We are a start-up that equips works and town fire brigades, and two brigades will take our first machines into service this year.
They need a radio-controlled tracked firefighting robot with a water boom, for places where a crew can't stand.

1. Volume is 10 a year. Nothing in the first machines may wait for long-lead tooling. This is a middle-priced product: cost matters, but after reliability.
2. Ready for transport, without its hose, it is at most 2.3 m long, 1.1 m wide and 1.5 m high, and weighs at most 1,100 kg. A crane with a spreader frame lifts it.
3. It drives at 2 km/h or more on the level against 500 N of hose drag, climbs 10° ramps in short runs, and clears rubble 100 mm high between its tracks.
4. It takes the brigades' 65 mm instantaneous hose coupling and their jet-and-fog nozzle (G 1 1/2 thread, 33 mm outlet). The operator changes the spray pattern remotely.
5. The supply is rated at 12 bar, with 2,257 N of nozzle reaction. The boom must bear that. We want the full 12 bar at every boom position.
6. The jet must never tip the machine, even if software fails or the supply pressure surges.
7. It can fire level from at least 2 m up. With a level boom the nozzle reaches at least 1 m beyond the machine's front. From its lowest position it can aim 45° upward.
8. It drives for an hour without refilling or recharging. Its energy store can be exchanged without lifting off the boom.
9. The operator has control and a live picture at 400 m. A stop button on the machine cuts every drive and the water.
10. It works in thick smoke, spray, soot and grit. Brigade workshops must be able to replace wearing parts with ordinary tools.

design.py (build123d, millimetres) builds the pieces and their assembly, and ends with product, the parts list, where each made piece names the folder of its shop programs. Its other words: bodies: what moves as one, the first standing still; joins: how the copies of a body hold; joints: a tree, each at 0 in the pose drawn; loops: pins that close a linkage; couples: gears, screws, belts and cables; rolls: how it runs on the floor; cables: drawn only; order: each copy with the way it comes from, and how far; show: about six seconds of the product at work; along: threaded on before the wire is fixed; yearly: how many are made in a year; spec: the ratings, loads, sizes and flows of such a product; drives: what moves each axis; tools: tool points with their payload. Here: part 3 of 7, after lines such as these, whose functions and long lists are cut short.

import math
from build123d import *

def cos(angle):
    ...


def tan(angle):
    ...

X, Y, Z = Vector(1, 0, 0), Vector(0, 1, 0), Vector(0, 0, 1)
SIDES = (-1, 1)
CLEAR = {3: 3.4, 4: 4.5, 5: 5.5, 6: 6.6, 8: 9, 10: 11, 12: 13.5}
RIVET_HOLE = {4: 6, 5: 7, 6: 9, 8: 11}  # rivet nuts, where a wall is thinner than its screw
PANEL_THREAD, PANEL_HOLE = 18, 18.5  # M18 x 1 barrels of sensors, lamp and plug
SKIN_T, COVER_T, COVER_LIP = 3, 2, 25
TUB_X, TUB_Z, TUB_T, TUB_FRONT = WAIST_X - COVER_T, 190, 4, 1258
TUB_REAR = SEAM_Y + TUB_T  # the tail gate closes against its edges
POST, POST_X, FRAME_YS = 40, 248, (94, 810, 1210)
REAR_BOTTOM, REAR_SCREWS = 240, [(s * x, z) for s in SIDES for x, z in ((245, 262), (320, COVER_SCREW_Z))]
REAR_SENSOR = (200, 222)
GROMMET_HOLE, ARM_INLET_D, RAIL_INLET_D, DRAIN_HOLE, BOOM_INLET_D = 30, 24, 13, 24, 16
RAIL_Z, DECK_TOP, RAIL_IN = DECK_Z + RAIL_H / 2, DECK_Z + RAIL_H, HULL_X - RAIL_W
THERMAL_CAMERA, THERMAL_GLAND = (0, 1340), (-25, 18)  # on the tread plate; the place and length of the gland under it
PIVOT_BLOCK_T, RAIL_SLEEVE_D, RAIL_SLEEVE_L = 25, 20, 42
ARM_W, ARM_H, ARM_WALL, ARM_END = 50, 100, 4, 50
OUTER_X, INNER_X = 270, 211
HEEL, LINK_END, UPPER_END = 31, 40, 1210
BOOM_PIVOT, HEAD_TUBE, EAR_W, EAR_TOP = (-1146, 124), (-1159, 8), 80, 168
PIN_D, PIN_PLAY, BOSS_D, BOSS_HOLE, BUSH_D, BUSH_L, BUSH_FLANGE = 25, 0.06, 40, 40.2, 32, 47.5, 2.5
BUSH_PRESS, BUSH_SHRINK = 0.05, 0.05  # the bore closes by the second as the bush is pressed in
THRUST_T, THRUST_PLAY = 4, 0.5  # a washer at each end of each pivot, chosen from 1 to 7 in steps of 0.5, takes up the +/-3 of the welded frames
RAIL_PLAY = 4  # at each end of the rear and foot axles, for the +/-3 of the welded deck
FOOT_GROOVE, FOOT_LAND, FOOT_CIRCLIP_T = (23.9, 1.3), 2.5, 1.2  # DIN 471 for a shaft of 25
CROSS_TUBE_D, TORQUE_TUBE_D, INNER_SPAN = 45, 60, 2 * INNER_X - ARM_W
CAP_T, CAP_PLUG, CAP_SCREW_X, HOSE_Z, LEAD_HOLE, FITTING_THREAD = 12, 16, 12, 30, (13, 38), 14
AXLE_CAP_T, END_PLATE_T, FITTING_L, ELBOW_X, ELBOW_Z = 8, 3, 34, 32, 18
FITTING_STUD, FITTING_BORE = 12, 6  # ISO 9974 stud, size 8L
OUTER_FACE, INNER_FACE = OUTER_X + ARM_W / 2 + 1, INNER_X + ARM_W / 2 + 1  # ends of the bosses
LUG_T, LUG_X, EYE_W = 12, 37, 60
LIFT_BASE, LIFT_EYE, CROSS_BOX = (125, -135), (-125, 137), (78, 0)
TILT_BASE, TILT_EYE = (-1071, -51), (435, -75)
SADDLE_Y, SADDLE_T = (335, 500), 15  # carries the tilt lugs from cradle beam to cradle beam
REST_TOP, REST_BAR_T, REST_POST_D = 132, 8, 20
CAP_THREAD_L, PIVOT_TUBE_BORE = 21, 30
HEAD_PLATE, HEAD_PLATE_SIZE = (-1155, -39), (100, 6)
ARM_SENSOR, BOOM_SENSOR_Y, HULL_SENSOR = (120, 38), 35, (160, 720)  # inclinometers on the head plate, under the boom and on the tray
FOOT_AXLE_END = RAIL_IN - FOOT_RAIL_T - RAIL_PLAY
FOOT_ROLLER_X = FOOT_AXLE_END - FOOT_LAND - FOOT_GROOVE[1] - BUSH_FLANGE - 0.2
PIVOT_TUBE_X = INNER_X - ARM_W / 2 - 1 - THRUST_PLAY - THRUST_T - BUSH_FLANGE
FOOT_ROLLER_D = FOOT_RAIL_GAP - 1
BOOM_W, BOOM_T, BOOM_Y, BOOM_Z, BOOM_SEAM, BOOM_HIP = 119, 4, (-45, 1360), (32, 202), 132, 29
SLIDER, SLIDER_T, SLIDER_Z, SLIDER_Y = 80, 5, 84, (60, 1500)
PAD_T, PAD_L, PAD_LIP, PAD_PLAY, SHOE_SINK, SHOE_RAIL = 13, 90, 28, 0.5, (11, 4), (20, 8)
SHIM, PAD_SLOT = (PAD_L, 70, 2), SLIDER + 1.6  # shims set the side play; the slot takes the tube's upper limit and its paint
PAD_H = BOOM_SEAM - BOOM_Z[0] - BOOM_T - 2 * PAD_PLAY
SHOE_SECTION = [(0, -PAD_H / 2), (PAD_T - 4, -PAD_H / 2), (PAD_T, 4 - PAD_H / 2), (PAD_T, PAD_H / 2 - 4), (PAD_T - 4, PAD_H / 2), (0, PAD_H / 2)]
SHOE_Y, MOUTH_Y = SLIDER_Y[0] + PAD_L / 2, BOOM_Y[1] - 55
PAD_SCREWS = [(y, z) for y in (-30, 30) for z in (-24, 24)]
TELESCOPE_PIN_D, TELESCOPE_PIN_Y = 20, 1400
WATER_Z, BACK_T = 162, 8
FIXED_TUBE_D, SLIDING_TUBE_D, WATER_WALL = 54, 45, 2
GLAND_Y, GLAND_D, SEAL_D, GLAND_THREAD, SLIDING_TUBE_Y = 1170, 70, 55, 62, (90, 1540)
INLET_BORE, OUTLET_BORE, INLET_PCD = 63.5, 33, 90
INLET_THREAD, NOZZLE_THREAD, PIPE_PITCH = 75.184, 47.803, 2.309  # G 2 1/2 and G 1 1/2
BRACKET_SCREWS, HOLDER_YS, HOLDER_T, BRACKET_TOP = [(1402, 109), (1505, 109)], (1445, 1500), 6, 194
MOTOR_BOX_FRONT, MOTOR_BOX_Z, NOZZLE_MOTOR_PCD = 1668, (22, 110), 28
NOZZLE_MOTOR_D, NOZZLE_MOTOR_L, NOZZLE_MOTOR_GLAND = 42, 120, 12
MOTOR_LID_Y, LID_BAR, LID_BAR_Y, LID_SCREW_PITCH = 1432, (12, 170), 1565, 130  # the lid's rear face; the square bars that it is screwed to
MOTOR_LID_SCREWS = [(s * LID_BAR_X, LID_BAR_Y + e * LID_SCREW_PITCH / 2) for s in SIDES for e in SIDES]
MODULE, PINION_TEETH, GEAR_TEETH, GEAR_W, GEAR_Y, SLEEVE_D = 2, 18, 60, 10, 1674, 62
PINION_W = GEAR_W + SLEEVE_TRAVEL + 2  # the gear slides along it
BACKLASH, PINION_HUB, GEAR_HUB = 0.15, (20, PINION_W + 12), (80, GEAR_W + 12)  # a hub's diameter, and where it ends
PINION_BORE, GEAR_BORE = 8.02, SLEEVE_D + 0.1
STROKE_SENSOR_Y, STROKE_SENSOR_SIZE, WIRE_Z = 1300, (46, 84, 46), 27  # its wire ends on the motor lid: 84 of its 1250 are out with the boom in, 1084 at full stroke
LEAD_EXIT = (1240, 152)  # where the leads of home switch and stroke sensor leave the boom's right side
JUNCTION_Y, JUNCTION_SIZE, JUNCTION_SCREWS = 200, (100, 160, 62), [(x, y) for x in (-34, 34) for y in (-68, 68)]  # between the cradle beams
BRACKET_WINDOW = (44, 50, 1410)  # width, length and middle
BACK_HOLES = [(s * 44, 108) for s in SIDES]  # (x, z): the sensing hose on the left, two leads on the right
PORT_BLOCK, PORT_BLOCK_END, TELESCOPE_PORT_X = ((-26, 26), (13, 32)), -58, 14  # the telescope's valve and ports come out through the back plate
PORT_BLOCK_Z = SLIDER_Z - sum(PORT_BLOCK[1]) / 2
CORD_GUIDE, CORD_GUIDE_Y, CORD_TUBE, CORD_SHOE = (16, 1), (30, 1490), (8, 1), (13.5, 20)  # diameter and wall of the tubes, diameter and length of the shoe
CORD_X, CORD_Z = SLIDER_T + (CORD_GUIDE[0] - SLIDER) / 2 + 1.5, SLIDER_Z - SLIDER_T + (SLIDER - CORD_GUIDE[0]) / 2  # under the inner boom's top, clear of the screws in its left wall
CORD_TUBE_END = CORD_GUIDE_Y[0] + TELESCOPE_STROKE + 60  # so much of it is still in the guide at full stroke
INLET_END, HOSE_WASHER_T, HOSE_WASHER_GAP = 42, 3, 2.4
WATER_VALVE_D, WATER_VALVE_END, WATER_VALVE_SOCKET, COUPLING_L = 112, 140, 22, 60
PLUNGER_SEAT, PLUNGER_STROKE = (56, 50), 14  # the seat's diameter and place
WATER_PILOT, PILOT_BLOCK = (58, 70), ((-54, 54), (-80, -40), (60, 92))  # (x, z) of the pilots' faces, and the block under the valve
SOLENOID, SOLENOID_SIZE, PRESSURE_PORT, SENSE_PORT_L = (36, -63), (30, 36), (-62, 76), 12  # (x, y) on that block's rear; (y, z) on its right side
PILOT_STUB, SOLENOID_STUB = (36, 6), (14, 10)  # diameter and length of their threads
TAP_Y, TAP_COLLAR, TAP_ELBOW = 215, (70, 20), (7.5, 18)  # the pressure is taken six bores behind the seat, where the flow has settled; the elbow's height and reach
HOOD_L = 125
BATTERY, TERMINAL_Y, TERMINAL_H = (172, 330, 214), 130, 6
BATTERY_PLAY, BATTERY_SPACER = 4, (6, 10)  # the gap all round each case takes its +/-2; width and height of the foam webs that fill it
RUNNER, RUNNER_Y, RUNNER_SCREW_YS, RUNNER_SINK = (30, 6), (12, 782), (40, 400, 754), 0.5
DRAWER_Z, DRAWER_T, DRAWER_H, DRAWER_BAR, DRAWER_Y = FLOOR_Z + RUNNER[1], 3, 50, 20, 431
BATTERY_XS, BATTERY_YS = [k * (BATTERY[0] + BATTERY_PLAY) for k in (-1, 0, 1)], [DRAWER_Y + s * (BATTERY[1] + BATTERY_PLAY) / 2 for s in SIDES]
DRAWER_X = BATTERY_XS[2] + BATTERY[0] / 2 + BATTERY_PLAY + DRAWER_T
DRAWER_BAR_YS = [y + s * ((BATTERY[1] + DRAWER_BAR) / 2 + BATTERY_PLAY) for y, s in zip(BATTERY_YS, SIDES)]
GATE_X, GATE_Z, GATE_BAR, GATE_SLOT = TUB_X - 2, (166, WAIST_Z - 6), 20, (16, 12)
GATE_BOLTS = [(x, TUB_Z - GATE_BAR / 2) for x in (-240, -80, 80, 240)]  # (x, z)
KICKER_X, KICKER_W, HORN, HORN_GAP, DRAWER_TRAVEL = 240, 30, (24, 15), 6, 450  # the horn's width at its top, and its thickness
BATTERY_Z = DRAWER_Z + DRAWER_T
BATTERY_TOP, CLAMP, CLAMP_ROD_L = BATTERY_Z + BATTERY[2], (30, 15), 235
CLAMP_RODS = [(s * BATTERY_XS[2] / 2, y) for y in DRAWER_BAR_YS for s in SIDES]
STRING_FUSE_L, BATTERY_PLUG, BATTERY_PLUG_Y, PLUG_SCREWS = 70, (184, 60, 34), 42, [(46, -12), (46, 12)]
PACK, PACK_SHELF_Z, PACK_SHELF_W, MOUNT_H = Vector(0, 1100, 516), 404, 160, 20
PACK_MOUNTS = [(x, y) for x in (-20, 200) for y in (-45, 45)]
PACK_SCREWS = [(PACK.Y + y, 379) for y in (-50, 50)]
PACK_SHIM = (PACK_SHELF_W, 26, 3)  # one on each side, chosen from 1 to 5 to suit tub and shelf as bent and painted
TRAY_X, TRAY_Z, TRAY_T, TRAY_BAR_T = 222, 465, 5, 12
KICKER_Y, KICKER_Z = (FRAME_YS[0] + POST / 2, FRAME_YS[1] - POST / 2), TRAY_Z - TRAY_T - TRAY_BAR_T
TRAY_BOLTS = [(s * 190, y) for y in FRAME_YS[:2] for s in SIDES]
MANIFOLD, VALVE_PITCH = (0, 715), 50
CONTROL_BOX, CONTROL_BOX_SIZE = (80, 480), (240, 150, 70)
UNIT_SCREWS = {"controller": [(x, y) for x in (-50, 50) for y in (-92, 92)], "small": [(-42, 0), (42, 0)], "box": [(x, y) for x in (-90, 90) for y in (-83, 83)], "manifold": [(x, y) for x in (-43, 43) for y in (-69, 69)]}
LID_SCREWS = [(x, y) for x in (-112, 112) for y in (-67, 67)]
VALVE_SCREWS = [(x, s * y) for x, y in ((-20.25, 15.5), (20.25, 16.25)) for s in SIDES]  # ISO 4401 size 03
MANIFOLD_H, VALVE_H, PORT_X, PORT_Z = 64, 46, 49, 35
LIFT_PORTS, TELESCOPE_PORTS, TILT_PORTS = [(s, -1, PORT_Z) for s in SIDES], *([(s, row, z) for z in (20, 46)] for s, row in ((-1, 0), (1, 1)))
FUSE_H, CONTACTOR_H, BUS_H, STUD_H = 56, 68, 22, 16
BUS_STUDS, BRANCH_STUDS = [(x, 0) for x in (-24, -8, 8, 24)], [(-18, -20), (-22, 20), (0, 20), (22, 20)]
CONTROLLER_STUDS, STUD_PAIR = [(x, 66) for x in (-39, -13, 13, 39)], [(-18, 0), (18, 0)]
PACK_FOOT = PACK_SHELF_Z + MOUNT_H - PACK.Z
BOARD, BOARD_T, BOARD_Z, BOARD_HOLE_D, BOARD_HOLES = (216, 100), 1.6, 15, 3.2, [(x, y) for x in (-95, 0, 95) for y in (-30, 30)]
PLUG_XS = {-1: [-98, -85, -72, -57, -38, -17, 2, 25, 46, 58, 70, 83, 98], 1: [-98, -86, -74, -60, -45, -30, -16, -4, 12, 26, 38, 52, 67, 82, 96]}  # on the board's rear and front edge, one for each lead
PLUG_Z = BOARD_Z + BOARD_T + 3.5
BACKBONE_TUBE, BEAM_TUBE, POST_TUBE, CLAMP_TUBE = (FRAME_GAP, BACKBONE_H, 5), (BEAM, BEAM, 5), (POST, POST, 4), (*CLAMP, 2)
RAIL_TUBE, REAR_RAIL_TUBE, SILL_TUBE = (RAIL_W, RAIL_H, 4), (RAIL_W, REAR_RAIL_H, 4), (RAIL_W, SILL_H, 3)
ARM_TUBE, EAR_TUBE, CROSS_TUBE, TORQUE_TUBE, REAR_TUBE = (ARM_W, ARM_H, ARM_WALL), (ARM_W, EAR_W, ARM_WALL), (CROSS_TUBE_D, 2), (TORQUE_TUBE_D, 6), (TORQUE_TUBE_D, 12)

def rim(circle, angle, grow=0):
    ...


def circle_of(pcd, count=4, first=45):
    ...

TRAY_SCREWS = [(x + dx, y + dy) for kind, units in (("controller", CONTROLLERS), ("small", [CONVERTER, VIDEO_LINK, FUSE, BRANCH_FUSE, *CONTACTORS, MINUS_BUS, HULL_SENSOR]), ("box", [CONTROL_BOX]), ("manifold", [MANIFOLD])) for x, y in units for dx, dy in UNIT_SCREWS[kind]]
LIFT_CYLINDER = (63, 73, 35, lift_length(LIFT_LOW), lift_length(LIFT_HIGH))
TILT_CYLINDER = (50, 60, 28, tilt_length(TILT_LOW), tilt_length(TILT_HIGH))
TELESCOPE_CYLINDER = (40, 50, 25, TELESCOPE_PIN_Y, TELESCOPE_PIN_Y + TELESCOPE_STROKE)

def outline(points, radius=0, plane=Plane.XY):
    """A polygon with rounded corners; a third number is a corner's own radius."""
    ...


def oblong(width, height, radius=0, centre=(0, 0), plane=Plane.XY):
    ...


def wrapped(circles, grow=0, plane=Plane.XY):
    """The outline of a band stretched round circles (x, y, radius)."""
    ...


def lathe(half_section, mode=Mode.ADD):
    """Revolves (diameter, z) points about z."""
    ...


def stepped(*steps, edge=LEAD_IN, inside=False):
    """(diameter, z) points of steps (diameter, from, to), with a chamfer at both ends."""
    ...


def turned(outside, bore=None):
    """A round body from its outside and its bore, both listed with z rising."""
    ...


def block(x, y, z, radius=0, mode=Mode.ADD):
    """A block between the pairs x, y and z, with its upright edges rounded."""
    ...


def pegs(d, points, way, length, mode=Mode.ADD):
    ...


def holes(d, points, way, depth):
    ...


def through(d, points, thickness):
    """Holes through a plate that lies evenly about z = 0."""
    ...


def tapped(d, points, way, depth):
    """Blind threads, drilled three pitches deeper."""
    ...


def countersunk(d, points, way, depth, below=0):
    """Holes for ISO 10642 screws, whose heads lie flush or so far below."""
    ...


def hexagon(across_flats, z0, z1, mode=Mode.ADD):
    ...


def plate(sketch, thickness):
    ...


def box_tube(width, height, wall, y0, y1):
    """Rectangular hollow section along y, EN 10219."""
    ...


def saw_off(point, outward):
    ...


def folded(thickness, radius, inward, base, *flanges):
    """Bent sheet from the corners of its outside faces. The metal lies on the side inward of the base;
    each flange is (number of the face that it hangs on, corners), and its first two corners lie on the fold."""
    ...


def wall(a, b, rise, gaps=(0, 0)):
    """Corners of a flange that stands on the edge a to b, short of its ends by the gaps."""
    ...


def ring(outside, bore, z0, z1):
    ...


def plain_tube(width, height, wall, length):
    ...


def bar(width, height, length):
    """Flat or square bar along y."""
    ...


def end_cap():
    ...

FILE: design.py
def make_hose_cap():
    """A port block: each of its two threads takes a fitting from either face."""
    with BuildPart() as cap:
        end_cap()
        holes(FITTING_THREAD, [(0, s * HOSE_Z, CAP_T) for s in SIDES], -Z, CAP_T + CAP_PLUG)
        holes(6, [(-s * LEAD_HOLE[0], s * LEAD_HOLE[1], CAP_T) for s in SIDES], -Z, CAP_T + CAP_PLUG)
    return cap.part


def make_hose_fitting():
    """A stud adaptor, with the swivel nut and the crimped ferrule of its hose."""
    with BuildPart() as fitting:
        turned(stepped((FITTING_THREAD, -FITTING_STUD, 0), (15, 0, FITTING_L)))
        hexagon(17, 0, 7)
        hexagon(17, 13, 24)
        holes(FITTING_BORE, [-Z * FITTING_STUD], Z, FITTING_STUD + FITTING_L)
    return fitting.part


def make_hose_elbow():
    with BuildPart() as elbow:
        turned(stepped((FITTING_THREAD, -FITTING_STUD, 0), (16, 0, 27)))
        hexagon(17, 0, 7)
        pegs(15, [Z * ELBOW_Z], X, ELBOW_X)
        pegs(18, [(16, 0, ELBOW_Z)], X, 10)
        holes(FITTING_BORE, [-Z * FITTING_STUD], Z, FITTING_STUD + ELBOW_Z + 4)
        holes(FITTING_BORE - 1, [Z * ELBOW_Z], X, ELBOW_X)
    return elbow.part


def sleeve(outside, bore, z0, z1):
    with BuildPart() as piece:
        turned(stepped((outside, z0, z1)), stepped((bore, z0, z1), inside=True))
    return piece.part


def make_pin_boss():
    return sleeve(BOSS_D, PIN_D, -ARM_W / 2 - 1, ARM_W / 2 + 1)


def make_bush_boss():
    return sleeve(BOSS_D, BUSH_D, -ARM_W - 1, 0)


def make_bush():
    with BuildPart() as bush:
        turned(stepped((BUSH_D + BUSH_PRESS, -BUSH_L, 0), (BOSS_D, 0, BUSH_FLANGE)), stepped((PIN_D + BUSH_SHRINK, -BUSH_L, BUSH_FLANGE), inside=True))
    return bush.part


def make_pivot_spacer():
    return sleeve(BOSS_D, PIN_D + 0.2, OUTER_FACE + 1 + BUSH_FLANGE + THRUST_T + THRUST_PLAY, RAIL_IN - PIVOT_BLOCK_T)


def make_thrust_washer():
    """It floats just beyond a bush's flange."""
    back = BUSH_FLANGE + THRUST_PLAY / 2
    return ring(BOSS_D, PIN_D + 0.4, back, back + THRUST_T)


def round_tube(d, wall, length):
    return ring(d, d - 2 * wall, -length / 2, length / 2)


def make_cross_tube():
    return round_tube(*CROSS_TUBE, INNER_SPAN)


def make_torque_tube():
    return round_tube(*TORQUE_TUBE, INNER_SPAN)


def make_rear_tube():
    return round_tube(*REAR_TUBE, 2 * OUTER_X - ARM_W)


def make_cross_box():
    return plain_tube(*RAIL_TUBE, INNER_SPAN)


def make_head_rod():
    with BuildPart() as rod:
        Cylinder(PIN_D / 2, 2 * INNER_FACE + 12)
    return rod.part


def make_head_plate():
    with BuildPart() as piece:
        plate(oblong(INNER_SPAN, HEAD_PLATE_SIZE[0], 3), HEAD_PLATE_SIZE[1])
        through(5, [(ARM_SENSOR[0] + x, ARM_SENSOR[1]) for x, _ in UNIT_SCREWS["small"]], HEAD_PLATE_SIZE[1])
    return piece.part


def lug(circles, pin, tube=None):
    plate(wrapped(circles), LUG_T)
    through(PIN_D, [pin], LUG_T)
    if tube:
        through(TORQUE_TUBE_D + 0.4, [tube], LUG_T)


def make_base_lug():
    with BuildPart() as piece:
        lug([(0, 0, 39), (*LIFT_BASE, 28)], LIFT_BASE, (0, 0))
    return piece.part


def make_lift_lug():
    with BuildPart() as piece:
        lug([(0, 0, 42), (*LIFT_EYE, 28)], LIFT_EYE, (0, 0))
        plate(outline([(0, -42), (CROSS_BOX[0] - 20, -32), (CROSS_BOX[0] - 20, 32), (20, 32), (35, 0)]), LUG_T)
        through(TORQUE_TUBE_D + 0.4, [(0, 0)], LUG_T)
    return piece.part


def make_head_lug():
    under = HEAD_PLATE[1] + HEAD_PLATE_SIZE[1] / 2
    with BuildPart() as piece:
        lug([(*HEAD_TUBE, 40), (HEAD_TUBE[0], under, 30), (*TILT_BASE, 28)], TILT_BASE, HEAD_TUBE)
        block((-UPPER_END, HEAD_PLATE[0] + HEAD_PLATE_SIZE[0] / 2 + 1), (-ARM_H, under), (-LUG_T, LUG_T), mode=Mode.SUBTRACT)
    return piece.part


def make_tilt_saddle():
    with BuildPart() as saddle:
        plate(oblong(BOOM_W, SADDLE_Y[1] - SADDLE_Y[0], 3, (0, sum(SADDLE_Y) / 2)), SADDLE_T)
    return saddle.part


def make_tilt_lug():
    (y, z), foot = TILT_EYE, BOOM_Z[0] - SADDLE_T
    with BuildPart() as piece:
        lug([(y + 25, foot, 30), (y - 60, foot, 30), (y, z, 26)], TILT_EYE)
        saw_off((0, foot, 0), Y)
    return piece.part


def axle(length):
    with BuildPart() as piece:
        turned(stepped((PIN_D - PIN_PLAY, -length / 2, length / 2), edge=1))
    return piece.part


def capped_axle(length, d=PIN_D):
    with BuildPart() as piece:
        turned(stepped((d - PIN_PLAY, -length / 2, length / 2), edge=1))
        for s in SIDES:
            tapped(10, [Z * s * length / 2], -Z * s, CAP_THREAD_L)
    return piece.part


def make_scissor_axle():
    return capped_axle(2 * OUTER_FACE)


def make_boom_axle():
    return capped_axle(2 * INNER_FACE)


def make_cylinder_pin():
    return capped_axle(2 * LUG_X + LUG_T)


def make_rear_axle():
    return axle(2 * (RAIL_IN - RAIL_PLAY))


def make_foot_axle():
    d, (core, width), shoulder = PIN_D - PIN_PLAY, FOOT_GROOVE, FOOT_AXLE_END - FOOT_LAND
    with BuildPart() as piece:
        turned(stepped((d, -FOOT_AXLE_END, -shoulder), (core, -shoulder, width - shoulder), (d, width - shoulder, shoulder - width), (core, shoulder - width, shoulder), (d, shoulder, FOOT_AXLE_END), edge=1))
    return piece.part


def make_foot_circlip():
    with BuildPart() as clip:
        add(ring(29.9, FOOT_GROOVE[0], -FOOT_CIRCLIP_T, 0))
        pegs(4.4, [(13.9, s * 3.5, 0) for s in SIDES], -Z, FOOT_CIRCLIP_T)
        holes(2, [(13.9, s * 3.5, 0) for s in SIDES], -Z, FOOT_CIRCLIP_T)
        block((0, 20), (-1.5, 1.5), (-FOOT_CIRCLIP_T, 0), mode=Mode.SUBTRACT)
    return clip.part


def make_axle_cap():
    with BuildPart() as cap:
        turned([(38, 0), (38, AXLE_CAP_T - 2), (34, AXLE_CAP_T)], stepped((CLEAR[10], 0, AXLE_CAP_T), inside=True))
    return cap.part


def make_foot_roller():
    hub = INNER_FACE + THRUST_T + THRUST_PLAY - FOOT_ROLLER_X
    with BuildPart() as roller:
        turned(stepped((44, hub, -32), (FOOT_ROLLER_D, -32, 0), edge=1), stepped((BUSH_D, hub, 0), inside=True))
    return roller.part


def make_rest_post():
    with BuildPart() as post:
        pegs(REST_POST_D, [Z * 0], Z, REST_TOP - REST_BAR_T - CROSS_TUBE_D / 2)
    return post.part


def make_rest_bar():
    with BuildPart() as bar:
        plate(oblong(110, 30, 4), REST_BAR_T)
    return bar.part


def barrel(cylinder, pin, eye_width):
    """Welded hydraulic cylinder along z from its base eye."""
    bore, outside, rod, closed, _ = cylinder
    end = closed - 36
    lathe([(0, 0), (1.4 * pin, 0), (1.4 * pin, 30), (outside - 4, 30), (outside, 32), (outside, end - 3), (outside - 6, end), (rod + 0.2, end), (rod + 0.2, end - 36), (bore, end - 36), (bore, 42), (0, 42)])
    pegs(1.8 * pin, [-X * eye_width / 2], X, eye_width)
    holes(pin, [-X * eye_width / 2], X, eye_width)


def piston_rod(cylinder, pin, eye_width):
    """Along -z from its eye; the stop tube behind the piston ends the stroke."""
    bore, _, rod, closed, opened = cylinder
    foot, stop = 42 - closed, closed - opened - 72
    with BuildPart() as piece:
        turned(stepped((bore - 0.2, foot, foot + 30), (rod + 6, foot + 30, stop), (rod, stop, -0.7 * pin), edge=0))
        pegs(1.8 * pin, [-X * eye_width / 2], X, eye_width)
        holes(pin, [-X * eye_width / 2], X, eye_width)
    return piece.part


def valved_barrel(cylinder, steel_line):
    r, end = cylinder[1] / 2, cylinder[3] - 60
    with BuildPart() as piece:
        barrel(cylinder, PIN_D, EYE_W)
        block((-21, 21), (r - 5, r + 24), (44, 94), 3)
        pegs(18, [(0, r - 3, end)], Y, 18)
        if steel_line:
            pegs(8, [(0, r + 8, 90)], Z, end - 90)
    return piece.part


def make_lift_barrel():
    return valved_barrel(LIFT_CYLINDER, True)


def make_lift_rod():
    return piston_rod(LIFT_CYLINDER, PIN_D, EYE_W)


def make_tilt_barrel():
    return valved_barrel(TILT_CYLINDER, False)


def make_tilt_rod():
    return piston_rod(TILT_CYLINDER, PIN_D, EYE_W)


def make_telescope_barrel():
    r = TELESCOPE_CYLINDER[1] / 2
    with BuildPart() as piece:
        barrel(TELESCOPE_CYLINDER, TELESCOPE_PIN_D, BOOM_W - 2 * BOOM_T - 2)
        block(*PORT_BLOCK, (PORT_BLOCK_END, 40), 3)
        pegs(17, [(s * TELESCOPE_PORT_X, SLIDER_Z - PORT_BLOCK_Z, PORT_BLOCK_END) for s in SIDES], -Z, 22)
        pegs(8, [(*rim((0, 0, r + 3), 45), 30)], Z, TELESCOPE_PIN_Y - 90)  # the oil line to the rod end lies in a lower corner of the inner boom
    return piece.part


def make_telescope_rod():
    return piston_rod(TELESCOPE_CYLINDER, TELESCOPE_PIN_D, SLIDER - 2 * SLIDER_T - 2)


# ---- Boom
def long_face(a, b, y=BOOM_Y):
    """A face along the boom between two points (x, z) of its section; the fold lies at the first."""
    return [(a[0], y[0], a[1]), (a[0], y[1], a[1]), (b[0], y[1], b[1]), (b[0], y[0], b[1])]


def make_boom_channel():
    x, z = BOOM_W / 2, BOOM_Z[0]
    with BuildPart() as channel:
        folded(BOOM_T, 5, Z, long_face((-x, z), (x, z)), *((0, long_face((s * x, z), (s * x, BOOM_SEAM))) for s in SIDES))
        holes(TELESCOPE_PIN_D, [(-x, 0, SLIDER_Z)], X, BOOM_W)
        holes(CLEAR[6], [(-x, MOUTH_Y + y, SLIDER_Z + dz) for y, dz in PAD_SCREWS], X, BOOM_W)
        holes(4, [(0, STROKE_SENSOR_Y + s * 20, z) for s in SIDES], Z, BOOM_T)
        holes(5, [(dx, BOOM_SENSOR_Y, z) for dx, _ in UNIT_SCREWS["small"]] + [(dx, JUNCTION_Y + y, z) for dx, y in JUNCTION_SCREWS], Z, BOOM_T)
    return channel.part


def make_boom_roof():
    x, z = BOOM_W / 2, BOOM_Z[1]
    ridge, eave = x - BOOM_HIP, z - BOOM_HIP
    with BuildPart() as roof:
        folded(BOOM_T, 5, -Z, long_face((-ridge, z), (ridge, z)), *((0, long_face((s * ridge, z), (s * x, eave))) for s in SIDES), *((k, long_face((s * x, eave), (s * x, BOOM_SEAM))) for k, s in enumerate(SIDES, 1)))
        holes(BOOM_INLET_D, [(x, *LEAD_EXIT)], -X, BOOM_T)
    return roof.part


def make_shoe_rail():
    with BuildPart() as rail:
        block((-SHOE_RAIL[0] / 2, SHOE_RAIL[0] / 2), (SLIDER_Y[0] - 10, BOOM_Y[1]), (0, SHOE_RAIL[1]))
    return rail.part


def make_back_plate():
    """Drawn in (x, z)."""
    with BuildPart() as back:
        plate(oblong(BOOM_W, 188, 4, (0, BOOM_Z[0] + 94)), BACK_T)
        through(72, [(0, WATER_Z)], BACK_T)
        through(6, [(dx, WATER_Z + dz) for dx, dz in circle_of(INLET_PCD)], BACK_T)
        through(BOOM_INLET_D, BACK_HOLES, BACK_T)
        through(CORD_TUBE[0] + 0.2, [(CORD_X, CORD_Z)], BACK_T)
        extrude(oblong(20, 15, 2, (-40, WATER_Z)), BACK_T, both=True, mode=Mode.SUBTRACT)  # lets the tap's elbow in
        extrude(oblong(*(b - a + 4 for a, b in PORT_BLOCK), 4, (0, PORT_BLOCK_Z)), BACK_T, both=True, mode=Mode.SUBTRACT)
    return back.part


def make_cord_guide():
    """Welded at both ends under the inner boom's top. The nozzle motor's spiral cord stretches inside it, clear of all that slides"""
    return ring(CORD_GUIDE[0], CORD_GUIDE[0] - 2 * CORD_GUIDE[1], *CORD_GUIDE_Y)


def make_cord_tube():
    """It carries the cord's straight end from the back plate into the guide, where its shoe bears it up"""
    return ring(CORD_TUBE[0], CORD_TUBE[0] - 2 * CORD_TUBE[1], BOOM_Y[0] - BACK_T, CORD_TUBE_END)


def make_cord_shoe():
    with BuildPart() as shoe:
        turned(stepped((CORD_SHOE[0], -CORD_SHOE[1], 0), edge=1.5), stepped((CORD_TUBE[0] + 0.1, -CORD_SHOE[1], 0), edge=0.3, inside=True))
    return shoe.part


def make_hood():
    x, top, front = BOOM_W / 2 + COVER_T, BOOM_Z[0] + 188 + COVER_T, BOOM_Y[0]
    with BuildPart() as hood:
        folded(COVER_T, 2, -Z, long_face((-x, top), (x, top), (front - HOOD_L, front)), *((0, [(s * x, front - HOOD_L, top), (s * x, front, top), (s * x, front, top - 62), (s * x, front - 15, top - 62), (s * x, front - 45, top - 30), (s * x, front - HOOD_L, top - 20)]) for s in SIDES))
    return hood.part


def make_pivot_tube():
    end, seat = PIVOT_TUBE_X, PIVOT_TUBE_X - BUSH_L - 2
    with BuildPart() as tube:
        turned(stepped((BOSS_D, -end, end)), stepped((BUSH_D, -end, -seat), (PIVOT_TUBE_BORE, -seat, seat), (BUSH_D, seat, end), inside=True))
    return tube.part


def make_inner_boom():
    with BuildPart() as tube:
        box_tube(SLIDER, SLIDER, SLIDER_T, SLIDER_Y[0], SLIDER_Y[1] + SLIDER)
        saw_off((0, SLIDER_Y[1], 0), (0, 1, -1))
        holes(TELESCOPE_PIN_D, [(-SLIDER / 2, TELESCOPE_PIN_Y, 0)], X, SLIDER)
        holes(5, [(-SLIDER / 2, SHOE_Y + y, z) for y, z in PAD_SCREWS], X, SLIDER)
        holes(5, [(-SLIDER / 2, y, z - SLIDER_Z) for y, z in BRACKET_SCREWS], X, SLIDER)
    return tube.part

def make_shoe():
    with BuildPart() as shoe:
        plate(outline(SHOE_SECTION, plane=Plane.XZ), PAD_L)
        holes(CLEAR[5], [(PAD_T, y, z) for y, z in PAD_SCREWS], -X, PAD_T)
        holes(SHOE_SINK[0], [(PAD_T, y, z) for y, z in PAD_SCREWS], -X, SHOE_SINK[1])
    return shoe.part


def make_mouth_pad():
    """Its back lies at z = 0; its lips reach round the inner boom's corners."""
    with BuildPart() as pad:
        block((-PAD_H / 2, PAD_H / 2), (-PAD_L / 2, PAD_L / 2), (-PAD_LIP, 0))
        block((-PAD_SLOT / 2, PAD_SLOT / 2), (-PAD_L, PAD_L), (-PAD_LIP, -PAD_T), mode=Mode.SUBTRACT)
        chamfer(pad.edges().filter_by(Axis.Y).group_by(Axis.Z)[-1], 4)
        holes(6, [(z, y, 0) for y, z in PAD_SCREWS], -Z, PAD_T + 1)
    return pad.part


def make_pad_shim():
    """Chosen in steps of 0.5 to suit the tubes as welded and painted; a thicker one takes up wear."""
    with BuildPart() as shim:
        plate(oblong(*SHIM[:2], 3), SHIM[2])
        through(CLEAR[6], PAD_SCREWS, SHIM[2])
    return shim.part


def make_mouth_plate():
    with BuildPart() as piece:
        plate(oblong(104, 124, 4, (0, 22)), SKIN_T)
        through(CLEAR[6], PAD_SCREWS, SKIN_T)
    return piece.part


def make_base_pin():
    return capped_axle(BOOM_W, TELESCOPE_PIN_D)


def make_tip_pin():
    return capped_axle(SLIDER, TELESCOPE_PIN_D)


# ---- Waterway; z runs with the water, except on the inlet, its valve and its coupling
def make_fixed_tube():
    with BuildPart() as tube:
        add(ring(FIXED_TUBE_D, FIXED_TUBE_D - 2 * WATER_WALL, BOOM_Y[0] - BACK_T, GLAND_Y))
        holes(3, [Z * TAP_Y], -X, FIXED_TUBE_D)
    return tube.part


def make_tap_collar():
    """Seal-welded over the hole in the fixed tube"""
    d, width = TAP_COLLAR
    with BuildPart() as collar:
        add(sleeve(d, FIXED_TUBE_D + 0.2, -width / 2, width / 2))
        holes(6, [Z * 0], -X, d)
    return collar.part


def make_tap_elbow():
    """Its hose leaves toward -y; its bore is not drawn"""
    height, reach = TAP_ELBOW
    with BuildPart() as elbow:
        turned(stepped((6, -6, 0), (11, 0, height + 5.5)))
        pegs(10, [Z * height], -Y, reach)
    return elbow.part


def make_sliding_tube():
    with BuildPart() as tube:
        turned(stepped((SLIDING_TUBE_D, *SLIDING_TUBE_Y)), stepped((SLIDING_TUBE_D - 2 * WATER_WALL, *SLIDING_TUBE_Y), edge=0))
    return tube.part


def make_inlet():
    with BuildPart() as inlet:
        turned(stepped((71.8, -BACK_T, 0), (104, 0, 8), (INLET_THREAD, 8, INLET_END), edge=1.5), [(FIXED_TUBE_D + 0.2, -BACK_T), (FIXED_TUBE_D + 0.2, 0), (FIXED_TUBE_D - 2 * WATER_WALL, 0), (FIXED_TUBE_D - 2 * WATER_WALL, 3), (INLET_BORE, 30), (INLET_BORE, INLET_END)])
        holes(CLEAR[6], circle_of(INLET_PCD), Z, 8)
    return inlet.part


def make_water_valve():
    """The water flows round a core, on which the plunger slides to its seat; a spring keeps it shut until a pilot lets the water open it.
    The swivel nut goes on the inlet. The pilots' drillings and the spring are not drawn"""
    nut, socket, (seat_d, seat) = INLET_END + HOSE_WASHER_GAP, WATER_VALVE_END - WATER_VALVE_SOCKET, PLUNGER_SEAT
    core, room = seat + PLUNGER_STROKE + 4, WATER_VALVE_D - 12
    with BuildPart() as valve:
        turned([(84, 18), (88, 20), (88, 40), (WATER_VALVE_D, 46), (WATER_VALVE_D, socket), (88, socket + 6), (88, WATER_VALVE_END)])
        pegs(44, [(-WATER_PILOT[0], 0, WATER_PILOT[1])], X, 2 * WATER_PILOT[0])
        block(*PILOT_BLOCK, 4)
        pegs(12, [(BACK_HOLES[0][0], BACK_HOLES[0][1] - WATER_Z, PILOT_BLOCK[2][0])], -Z, SENSE_PORT_L)
        lathe([(0, 18), (INLET_THREAD, 18), (INLET_THREAD, nut), (INLET_BORE, nut), (seat_d, seat - 2), (seat_d, seat),
               *stepped((room, seat, socket - 4), (INLET_BORE, socket - 4, socket), (INLET_THREAD, socket, WATER_VALVE_END), edge=0), (0, WATER_VALVE_END)], Mode.SUBTRACT)
        lathe([(0, core), (seat_d, core), (seat_d, core + 28), (20, core + 38), (0, core + 38)])
        with Locations(Z * (core + 28)), PolarLocations(room / 3 + 2, 3, 90):
            Box(room / 3, 3, 6)
        holes(10, [(PILOT_BLOCK[0][1], *PRESSURE_PORT)], -X, 10)
        for s in SIDES:
            holes(PILOT_STUB[0], [(s * WATER_PILOT[0], 0, WATER_PILOT[1])], -X * s, PILOT_STUB[1])
            holes(SOLENOID_STUB[0], [(s * SOLENOID[0], SOLENOID[1], PILOT_BLOCK[2][1])], -Z, SOLENOID_STUB[1])
    return valve.part


def make_water_plunger():
    """Drawn open."""
    d, face = PLUNGER_SEAT[0], PLUNGER_SEAT[1] + PLUNGER_STROKE
    with BuildPart() as plunger:
        lathe([(0, face), (d + 6, face), (d + 6, face + 28), (d + 0.2, face + 28), (d + 0.2, face + 4), (0, face + 4)])
    return plunger.part


def make_water_pilot():
    """The bonnet over a pilot's diaphragm and spring, with the sealed screw that sets its pressure."""
    with BuildPart() as pilot:
        turned([(PILOT_STUB[0], -PILOT_STUB[1]), (PILOT_STUB[0], 0), (44, 0), (44, 10), (36, 20), (22, 26)])
        hexagon(13, 26, 32)
    return pilot.part


def make_water_solenoid():
    """Its lead leaves toward -y."""
    d, length = SOLENOID_SIZE
    with BuildPart() as coil:
        turned(stepped((SOLENOID_STUB[0], -SOLENOID_STUB[1], 0), (d, 0, length)))
        pegs(12, [Z * length / 2], -Y, d / 2 + 10)
    return coil.part


def make_pressure_sensor():
    return barrelled([(19, 0), (19, 38), (12, 38), (12, 48), (0, 48)], 8, 10)


def make_coupling():
    foot = HOSE_WASHER_GAP - WATER_VALVE_SOCKET
    with BuildPart() as coupling:
        turned([(INLET_THREAD, foot), (INLET_THREAD, 0), (88, 0), (88, 8), (72, 16), (72, 36), (80, 36), (80, 44), (70, COUPLING_L)], [(INLET_BORE, foot), (INLET_BORE, COUPLING_L)])
    return coupling.part


def make_hose_washer():
    middle = INLET_END + HOSE_WASHER_GAP / 2
    return ring(74, INLET_BORE, middle - HOSE_WASHER_T / 2, middle + HOSE_WASHER_T / 2)


def make_gland():
    """The retainer's flange seats on its end, so the seal is not crushed."""
    with BuildPart() as gland:
        turned(stepped((GLAND_D, -12, 80), edge=1), stepped((FIXED_TUBE_D + 0.2, -12, 0), (SLIDING_TUBE_D + 1.5, 0, 5), (SEAL_D, 5, 50), (GLAND_THREAD - 1.6, 50, 56), (GLAND_THREAD, 56, 76), (GLAND_THREAD + 0.5, 76, 80), edge=0))
    return gland.part


def make_guide_ring():
    return sleeve(SEAL_D - 0.05, SLIDING_TUBE_D + 0.2, 0, 15)


def make_rod_seal():
    with BuildPart() as seal:
        lathe([(SLIDING_TUBE_D - 0.6, 0), (48, 0), (50, 5), (52, 0), (SEAL_D + 0.6, 0), (SEAL_D, 10), (SLIDING_TUBE_D, 10)])
    return seal.part


def make_retainer():
    with BuildPart() as retainer:
        turned(stepped((SEAL_D - 0.2, 45, 59), (GLAND_THREAD, 59, 80), (70, 80, 88)), stepped((SLIDING_TUBE_D + 0.6, 45, 83), (53, 83, 88), inside=True))
        holes(5, [(x, y, 88) for x, y in circle_of(61, 2, 0)], -Z, 5)
    return retainer.part


def make_wiper():
    with BuildPart() as wiper:
        lathe([(SLIDING_TUBE_D + 2, 83), (53.8, 83), (53.8, 88), (48, 88), (SLIDING_TUBE_D, 91), (SLIDING_TUBE_D, 89)])
    return wiper.part


def make_nozzle_adaptor():
    with BuildPart() as adaptor:
        turned(stepped((55, -12, 14), (NOZZLE_THREAD, 14, 38), edge=1.5), [(SLIDING_TUBE_D + 0.2, -12), (SLIDING_TUBE_D + 0.2, 0), (SLIDING_TUBE_D - 2 * WATER_WALL, 0), (SLIDING_TUBE_D - 2 * WATER_WALL, 2), (38, 12), (38, 38)])
    return adaptor.part


def make_nozzle_body():
    """Past the throat, a baffle on three vanes spreads the water into a cone."""
    with BuildPart() as body:
        turned([(56, 20), (60, 22), (60, 48), (52, 52), (52, 68), (58, 70), (58, 106), (48, 106), (48, 210)], [(NOZZLE_THREAD, 20), (NOZZLE_THREAD, 38), (38, 38), (38, 150), (OUTLET_BORE, 180), (OUTLET_BORE, 196), (46, 210)])
        lathe([(0, 198), (34, 215), (34, 218), (0, 218)])
        with Locations(Z * 205), PolarLocations(13, 3, 90):
            Box(20, 1.5, 6)
    return body.part


def make_nozzle_sleeve():
    """Drawn back, it lets the cone go as fog; screwed forward, its bore turns the cone into a jet. Its helix is not drawn"""
    with BuildPart() as piece:
        turned([(SLEEVE_D, 106.2), (SLEEVE_D, 166), (56, 170), (56, 194), (SLEEVE_D, 198), (SLEEVE_D, 220)], [(48.1, 106.2), (48.1, 212), (58, 220)])
    return piece.part


def make_nozzle_bracket():
    x, rear, front = SLIDER / 2 + SKIN_T + 0.1, BOOM_Y[1] + 12, SLIDING_TUBE_Y[1] + 5
    cheek = [(rear, BRACKET_TOP), (front, BRACKET_TOP), (front, 160), (1520, 99), (1490, 99), (1476, 150), (1442, 150), (1418, 99), (1386, 99), (rear, 130)]
    with BuildPart() as bracket:
        folded(SKIN_T, 3, -Z, long_face((-x, BRACKET_TOP), (x, BRACKET_TOP), (rear, front)), *((0, [(s * x, y, z) for y, z in cheek]) for s in SIDES))
        extrude(outline([(1382, 170), (1400, 122), (1430, 170)], 5, Plane.YZ), x, both=True, mode=Mode.SUBTRACT)
        extrude(oblong(*BRACKET_WINDOW[:2], 4, (0, BRACKET_WINDOW[2]), Plane.XY.offset(BRACKET_TOP)), -SKIN_T, mode=Mode.SUBTRACT)
        holes(CLEAR[5], [(-x, y, z) for y, z in BRACKET_SCREWS], X, 2 * x)
    return bracket.part


def make_tube_holder():
    top = BRACKET_TOP - SKIN_T - WATER_Z
    with BuildPart() as holder:
        plate(oblong(SLIDER, 2 * top, 5), HOLDER_T)
        through(SLIDING_TUBE_D + 0.3, [(0, 0)], HOLDER_T)
    return holder.part


def make_motor_box():
    x, (low, top), front = SLIDER / 2, MOTOR_BOX_Z, MOTOR_BOX_FRONT
    mitre = [SLIDER_Y[1] + z - SLIDER_Z for z in MOTOR_BOX_Z]
    side = [(mitre[1], top), (front, top), (front, top - 14), (front + 45, top - 14), (front + 45, low), (mitre[0], low)]
    with BuildPart() as box:
        folded(SKIN_T, 3, -Z, long_face((-x, top), (x, top), (mitre[1], front)), *((0, [(s * x, y, z) for y, z in side]) for s in SIDES), (0, wall((-x, front, top), (x, front, top), -Z * (top - low), (SKIN_T + 0.2,) * 2)))
        holes(14, [(0, front, SLIDER_Z)], -Y, SKIN_T)
        with BuildSketch(Plane.XZ.offset(-front)):  # slots set the gears' mesh
            with Locations(*[(dx, SLIDER_Z + dz) for dx, dz in circle_of(NOZZLE_MOTOR_PCD)]):
                SlotCenterToCenter(2, CLEAR[3], 90)
        extrude(amount=SKIN_T, mode=Mode.SUBTRACT)
    return box.part


def make_lid_bar():
    with BuildPart() as piece:
        add(bar(LID_BAR[0], *LID_BAR))
        through(5, [(0, s * LID_SCREW_PITCH / 2) for s in SIDES], LID_BAR[0])
    return piece.part


def make_motor_lid():
    """Closes the motor box below and behind, and drains it; the stroke sensor's wire is hooked in its rear wall."""
    x, z = SLIDER / 2, MOTOR_BOX_Z[0] - SKIN_T
    with BuildPart() as lid:
        folded(SKIN_T, 3, Z, long_face((-x, z), (x, z), (MOTOR_LID_Y, MOTOR_BOX_FRONT)), (0, wall((-x, MOTOR_LID_Y, z), (x, MOTOR_LID_Y, z), Z * (SLIDER_Z - SLIDER / 2 - 1 - z))))
        holes(CLEAR[5] + 0.5, [(dx, y, z) for dx, y in MOTOR_LID_SCREWS], Z, SKIN_T)
        holes(8, [(0, MOTOR_BOX_FRONT - 14, z)], Z, SKIN_T)
        holes(3, [(0, MOTOR_LID_Y, WIRE_Z)], Y, SKIN_T)
    return lid.part


def make_nozzle_motor():
    with BuildPart() as motor:
        turned(stepped((12, -NOZZLE_MOTOR_L - NOZZLE_MOTOR_GLAND, -NOZZLE_MOTOR_L), (NOZZLE_MOTOR_D, -NOZZLE_MOTOR_L, 0)))
        holes(8.2, [Z * 0], -Z, 20)
        holes(3, circle_of(NOZZLE_MOTOR_PCD), -Z, 7)
    return motor.part


def make_nozzle_motor_shaft():
    with BuildPart() as shaft:
        turned(stepped((8, -20, 44)))
        block((3.5, 5), (-4, 4), (26, 44), mode=Mode.SUBTRACT)
    return shaft.part


def spur_gear(teeth, first, width):
    """Involute teeth of 20 degrees; first is the angle of one tooth's middle."""
    pitch = MODULE * teeth / 2
    base, root, tip = pitch * cos(20), pitch - 1.25 * MODULE, pitch + MODULE

    def half_angle(r):
        pressure = math.acos(min(base / r, 1))
        return math.degrees((math.pi * MODULE / 2 - BACKLASH) / (2 * pitch) + tan(20) - math.radians(20) - math.tan(pressure) + pressure)

    radii = [max(base, root) + (tip - max(base, root)) * k / 4 for k in range(5)]
    flank = [root] * (root < base) + radii
    with BuildSketch() as shape:
        with BuildLine():
            for k in range(teeth):
                middle = first + 360 * k / teeth
                rising, falling = ([rim((0, 0, r), middle + s * half_angle(r)) for r in flank] for s in SIDES)
                for points in (rising, falling):
                    Spline(*points[-5:])
                    if root < base:
                        Line(*points[:2])
                RadiusArc(rising[-1], falling[-1], -tip)
                RadiusArc(falling[0], rim((0, 0, root), middle + 360 / teeth - half_angle(root)), -root)
        make_face()
    extrude(shape.sketch, width)


def gear_blank(teeth, width, hub, bore):
    with BuildPart() as blank:
        turned(stepped((MODULE * (teeth + 2), 0, width), (hub[0], width, hub[1]), edge=0), stepped((bore, 0, hub[1]), inside=True))
    return blank.part


def hubbed_gear(teeth, first, width, hub, bore, screw):
    with BuildPart() as gear:
        spur_gear(teeth, first, width)
        pegs(hub[0], [Z * 0], Z, hub[1])
        lathe([(0, 0), *stepped((bore, 0, hub[1]), inside=True), (0, hub[1])], Mode.SUBTRACT)
        holes(screw, [(hub[0] / 2, 0, (width + hub[1]) / 2)], -X, hub[0] / 2)
    return gear.part


def make_nozzle_pinion():
    return hubbed_gear(PINION_TEETH, 0, PINION_W, PINION_HUB, PINION_BORE, 4)


def make_nozzle_gear():
    return hubbed_gear(GEAR_TEETH, 0, GEAR_W, GEAR_HUB, GEAR_BORE, 5)


# ---- Supply, hydraulics and controls
def make_battery():
    w, l, h = BATTERY
    with BuildPart() as battery:
        block((-w / 2, w / 2), (-l / 2, l / 2), (0, h), 8)
        fillet(battery.edges().group_by(Axis.Z)[0], 3)
        pegs(18, [(0, s * TERMINAL_Y, h) for s in SIDES], Z, TERMINAL_H)
        holes(8, [(0, s * TERMINAL_Y, h + TERMINAL_H) for s in SIDES], -Z, 14)
    return battery.part


def make_battery_spacer():
    """A foam grid on the drawer's floor; the six cases squeeze its webs."""
    web, height = BATTERY_SPACER
    pocket = [size + BATTERY_PLAY - web for size in BATTERY[:2]]
    with BuildPart() as spacer:
        extrude(oblong(2 * (BATTERY_XS[2] + web) + pocket[0], BATTERY_YS[1] - BATTERY_YS[0] + 2 * web + pocket[1], 4, (0, DRAWER_Y)), height)
        for y in BATTERY_YS:
            for x in BATTERY_XS:
                extrude(oblong(*pocket, 7, (x, y)), height, mode=Mode.SUBTRACT)
    return spacer.part


def make_terminal_cover():
    """Pushed on over the bolt's head, whose underside lies at z = 0; leads or a fuse's tab leave by its three mouths."""
    with BuildPart() as cover:
        block((-16, 16), (-16, 16), (-5.5, 12), 4)
        block((-14, 14), (-14, 14), (-5.5, 10), 2, Mode.SUBTRACT)
        block((-16, 16), (-5.5, 5.5), (-5.5, 6), mode=Mode.SUBTRACT)
        block((-11, 11), (-16, 0), (-5.5, 10), mode=Mode.SUBTRACT)
        pegs(18, [Z * 1], Z, 9)
        hexagon(HEXAGONS[8][0] - 0.4, 1, HEXAGONS[8][1], Mode.SUBTRACT)
    return cover.part


def make_string_fuse():
    """Its tab lies on the plus post, its body on the battery's lid."""
    with BuildPart() as fuse:
        block((-10, 10), (-20, 10), (0, 3), 3)
        block((-14, 14), (12 - STRING_FUSE_L, -18), (-TERMINAL_H, 14), 3)
        pegs(12, [(0, 12 - STRING_FUSE_L, 4)], -Y, 12)
        holes(8.4, [Z * 0], Z, 3)
    return fuse.part


def make_battery_plug():
    """Both halves as mated; the one toward +x is screwed to the drawer"""
    w, l, h = BATTERY_PLUG
    with BuildPart() as plug:
        block((-w / 2, w / 2), (-l / 2, l / 2), (0, h), 4)
        holes(CLEAR[5], PLUG_SCREWS, Z, 4)
        holes(13, [(x, y, 4) for x, y in PLUG_SCREWS], Z, h)
    return plug.part


def make_runner():
    with BuildPart() as runner:
        block((-RUNNER[0] / 2, RUNNER[0] / 2), RUNNER_Y, (0, RUNNER[1]))
        countersunk(4, [(0, y, RUNNER[1]) for y in RUNNER_SCREW_YS], -Z, RUNNER[1], RUNNER_SINK)
    return runner.part


def make_drawer():
    """With rear plate and gate bolts off and its plugs pulled, it slides rearward until its horns meet the stop screws; these come out only
    when a pallet truck stands under it. At home its tongue lies under the battery stop."""
    rear, front, tongue = TUB_REAR, DRAWER_BAR_YS[1] + DRAWER_BAR / 2, POST_X - POST
    right = [(DRAWER_X, rear), (DRAWER_X, front), (tongue, front), (tongue - 10, front + POST)]
    floor = [(x, y, DRAWER_Z) for x, y in right + [(-x, y) for x, y in right[::-1]]]
    with BuildPart() as drawer:
        folded(DRAWER_T, 3, Z, floor, *((0, wall((s * DRAWER_X, rear, DRAWER_Z), (s * DRAWER_X, front, DRAWER_Z), Z * DRAWER_H)) for s in SIDES))
        holes(5, [(x, BATTERY_PLUG_Y + y, DRAWER_Z) for x, y in PLUG_SCREWS], Z, DRAWER_T)
    return drawer.part


def make_tail_gate():
    """Drawn in (x, z). It closes against the tub's end, so nothing of it has to fit between the walls."""
    with BuildPart() as gate:
        plate(oblong(2 * GATE_X, GATE_Z[1] - GATE_Z[0], 6, (0, sum(GATE_Z) / 2)), TUB_T)
        through(PANEL_HOLE, [(s * REAR_SENSOR[0], REAR_SENSOR[1]) for s in SIDES], TUB_T)
        through(RIVET_HOLE[6], REAR_SCREWS[::2], TUB_T)
        with BuildSketch():
            with Locations(*GATE_BOLTS):
                SlotOverall(*GATE_SLOT)
        extrude(amount=TUB_T, both=True, mode=Mode.SUBTRACT)
    return gate.part


def make_drawer_horn():
    """Drawn in (x, z). It stands on the front bar, and bears up against its kicker once the drawer overhangs."""
    inside, outside, foot, top = KICKER_X - HORN[0] / 2, DRAWER_X - DRAWER_T, BATTERY_Z + DRAWER_BAR, KICKER_Z - HORN_GAP
    with BuildPart() as horn:
        plate(outline([(inside, foot), (outside, foot), (outside, DRAWER_Z + DRAWER_H), (inside + HORN[0], top, 4), (inside, top, 4)]), HORN[1])
    return horn.part


def make_drawer_bar():
    with BuildPart() as piece:
        add(bar(DRAWER_BAR, DRAWER_BAR, 2 * (DRAWER_X - 2 * DRAWER_T)))
        through(8, [(0, x) for x, _ in CLAMP_RODS[:2]], DRAWER_BAR)
    return piece.part


def make_battery_clamp():
    """It lies on the seam between two strings."""
    with BuildPart() as clamp:
        box_tube(*CLAMP_TUBE, DRAWER_BAR_YS[0] - DRAWER_BAR / 2, DRAWER_BAR_YS[1] + DRAWER_BAR / 2)
        through(CLEAR[8], [(0, y) for y in DRAWER_BAR_YS], CLAMP[1])
    return clamp.part


def make_pack_shelf():
    x, y = TUB_X - TUB_T - PACK_SHIM[2], (PACK.Y - PACK_SHELF_W / 2, PACK.Y + PACK_SHELF_W / 2)
    with BuildPart() as shelf:
        folded(TUB_T, 5, -Z, long_face((-x, PACK_SHELF_Z), (x, PACK_SHELF_Z), y), *((0, long_face((s * x, PACK_SHELF_Z), (s * x, PACK_SHELF_Z - 38), y)) for s in SIDES))
        holes(CLEAR[8], [(dx, PACK.Y + dy, PACK_SHELF_Z) for dx, dy in PACK_MOUNTS], -Z, TUB_T)
        holes(RIVET_HOLE[6], [(-x, y, z) for y, z in PACK_SCREWS], X, 2 * x)
    return shelf.part


def make_shelf_shim():
    with BuildPart() as shim:
        plate(oblong(*PACK_SHIM[:2], 3), PACK_SHIM[2])
        through(CLEAR[6], [(y - PACK.Y, 0) for y, _ in PACK_SCREWS], PACK_SHIM[2])
    return shim.part


def make_power_pack():
    with BuildPart() as pack:
        block((-40, 40), (-62, 62), (PACK_FOOT, 62), 5)
        block((180, 220), (-62, 62), (PACK_FOOT, -50), 5)
        pegs(114, [-X * 40], -X, 170)
        pegs(170, [X * 40], X, 225)
        holes(166, [X * 44], X, 217)
        pegs(44, [X * 40], X, 80)
        pegs(34, [(225, 0, 82)], Z, 18)
        pegs(20, [(s * 16, -60, -26) for s in SIDES], -Y, 14)
        pegs(12, [(-170, -50, s * 16) for s in SIDES], -Y, 20)
        holes(8, [(x, y, PACK_FOOT) for x, y in PACK_MOUNTS], Z, 14)
    return pack.part


def make_rubber_mount():
    with BuildPart() as mount:
        turned(stepped((30, 0, MOUNT_H), (8, MOUNT_H, MOUNT_H + 12), edge=0))
        holes(8, [Z * 0], Z, 10)
    return mount.part


def make_tray():
    y = (FRAME_YS[0] - POST / 2, FRAME_YS[1] + POST / 2)
    z = TRAY_Z - TRAY_T
    with BuildPart() as tray:
        folded(TRAY_T, 5, Z, long_face((-TRAY_X, z), (TRAY_X, z), y), *((0, long_face((s * TRAY_X, z), (s * TRAY_X, z + 26), y)) for s in SIDES))
        holes(CLEAR[6], [(x, y, z) for x, y in TRAY_BOLTS], Z, TRAY_T)
        holes(5, [(x, y, z) for x, y in TRAY_SCREWS], Z, TRAY_T)
    return tray.part


def footed(kind, foot, body, height, studs=()):
    """A bought unit on a 4 mm foot, with its screw holes and terminal studs."""
    extrude(oblong(*foot, 4), 4)
    extrude(oblong(*body, 5), height)
    holes(CLEAR[5], UNIT_SCREWS[kind], Z, 4)
    if studs:
        pegs(12, [(x, y, height) for x, y in studs], Z, STUD_H)


def make_motor_controller():
    with BuildPart() as unit:
        footed("controller", (116, 200), (110, 168), 48, CONTROLLER_STUDS)
    return unit.part


def small_unit(body, height, studs=()):
    with BuildPart() as unit:
        footed("small", (98, body[1]), body, height, studs)
    return unit.part


def make_converter():
    return small_unit((68, 74), 32)


def make_video_link():
    return small_unit((68, 100), 30)


def make_thermal_camera():
    """Fixed, and outside the globe, whose acrylic blocks heat radiation. Its lead leaves through the tread plate."""
    with BuildPart() as camera:
        footed("small", (98, 90), (68, 90), 56)
        pegs(44, [(0, 45, 32)], Y, 10)
        pegs(12, [(0, THERMAL_GLAND[0], 0)], -Z, THERMAL_GLAND[1])
    return camera.part


def make_fuse():
    return small_unit((68, 36), FUSE_H, STUD_PAIR)


def make_branch_fuse():
    return small_unit((68, 64), FUSE_H, BRANCH_STUDS)


def make_angle_sensor():
    return small_unit((68, 24), 22)


def make_contactor():
    return small_unit((66, 56), CONTACTOR_H, STUD_PAIR)


def make_minus_bus():
    return small_unit((68, 26), BUS_H, BUS_STUDS)


def make_manifold():
    with BuildPart() as manifold:
        footed("manifold", (100, 150), (70, 150), MANIFOLD_H)
        for s, row, z in LIFT_PORTS + TELESCOPE_PORTS + TILT_PORTS:
            pegs(17, [(0, row * VALVE_PITCH, z)], X * s, PORT_X)
        pegs(20, [(s * 16, 70, PORT_Z) for s in SIDES], Y, 19)
        holes(5, [(x, y + k * VALVE_PITCH, MANIFOLD_H) for k in (-1, 0, 1) for x, y in VALVE_SCREWS], -Z, 12)
    return manifold.part


def make_valve():
    with BuildPart() as valve:
        block((-34, 34), (-23, 23), (0, VALVE_H), 3)
        pegs(44, [(-98, 0, 23)], X, 196)
        block((-12, 12), (-14, 14), (VALVE_H, VALVE_H + 26), 3)
        holes(CLEAR[5], VALVE_SCREWS, Z, VALVE_H)
    return valve.part


def make_control_box():
    w, l, h = CONTROL_BOX_SIZE
    with BuildPart() as box:
        extrude(oblong(w, l, 8), h)
        with Locations(*[(x, y, 2) for x, y in UNIT_SCREWS["box"]]):
            Box(20, 18, 4)
        block((3 - w / 2, w / 2 - 3), (3 - l / 2, l / 2 - 3), (3, h), 5, Mode.SUBTRACT)
        pegs(14, LID_SCREWS, Z, h)
        pegs(7, BOARD_HOLES, Z, BOARD_Z)
        holes(CLEAR[5], UNIT_SCREWS["box"], Z, 4)
        holes(4, [(x, y, h) for x, y in LID_SCREWS], -Z, 12)
        holes(3, [(x, y, BOARD_Z) for x, y in BOARD_HOLES], -Z, 8)
        for row, xs in PLUG_XS.items():
            holes(6.5, [(x, row * l / 2, PLUG_Z) for x in xs], -Y * row, 3)
    return box.part


def make_control_lid():
    with BuildPart() as lid:
        extrude(oblong(*CONTROL_BOX_SIZE[:2], 8), 4)
        holes(CLEAR[4], LID_SCREWS, Z, 4)
    return lid.part


def make_control_board():
    with BuildPart() as board:
        extrude(oblong(*BOARD), BOARD_T)
        holes(BOARD_HOLE_D, BOARD_HOLES, Z, BOARD_T)
    return board.part
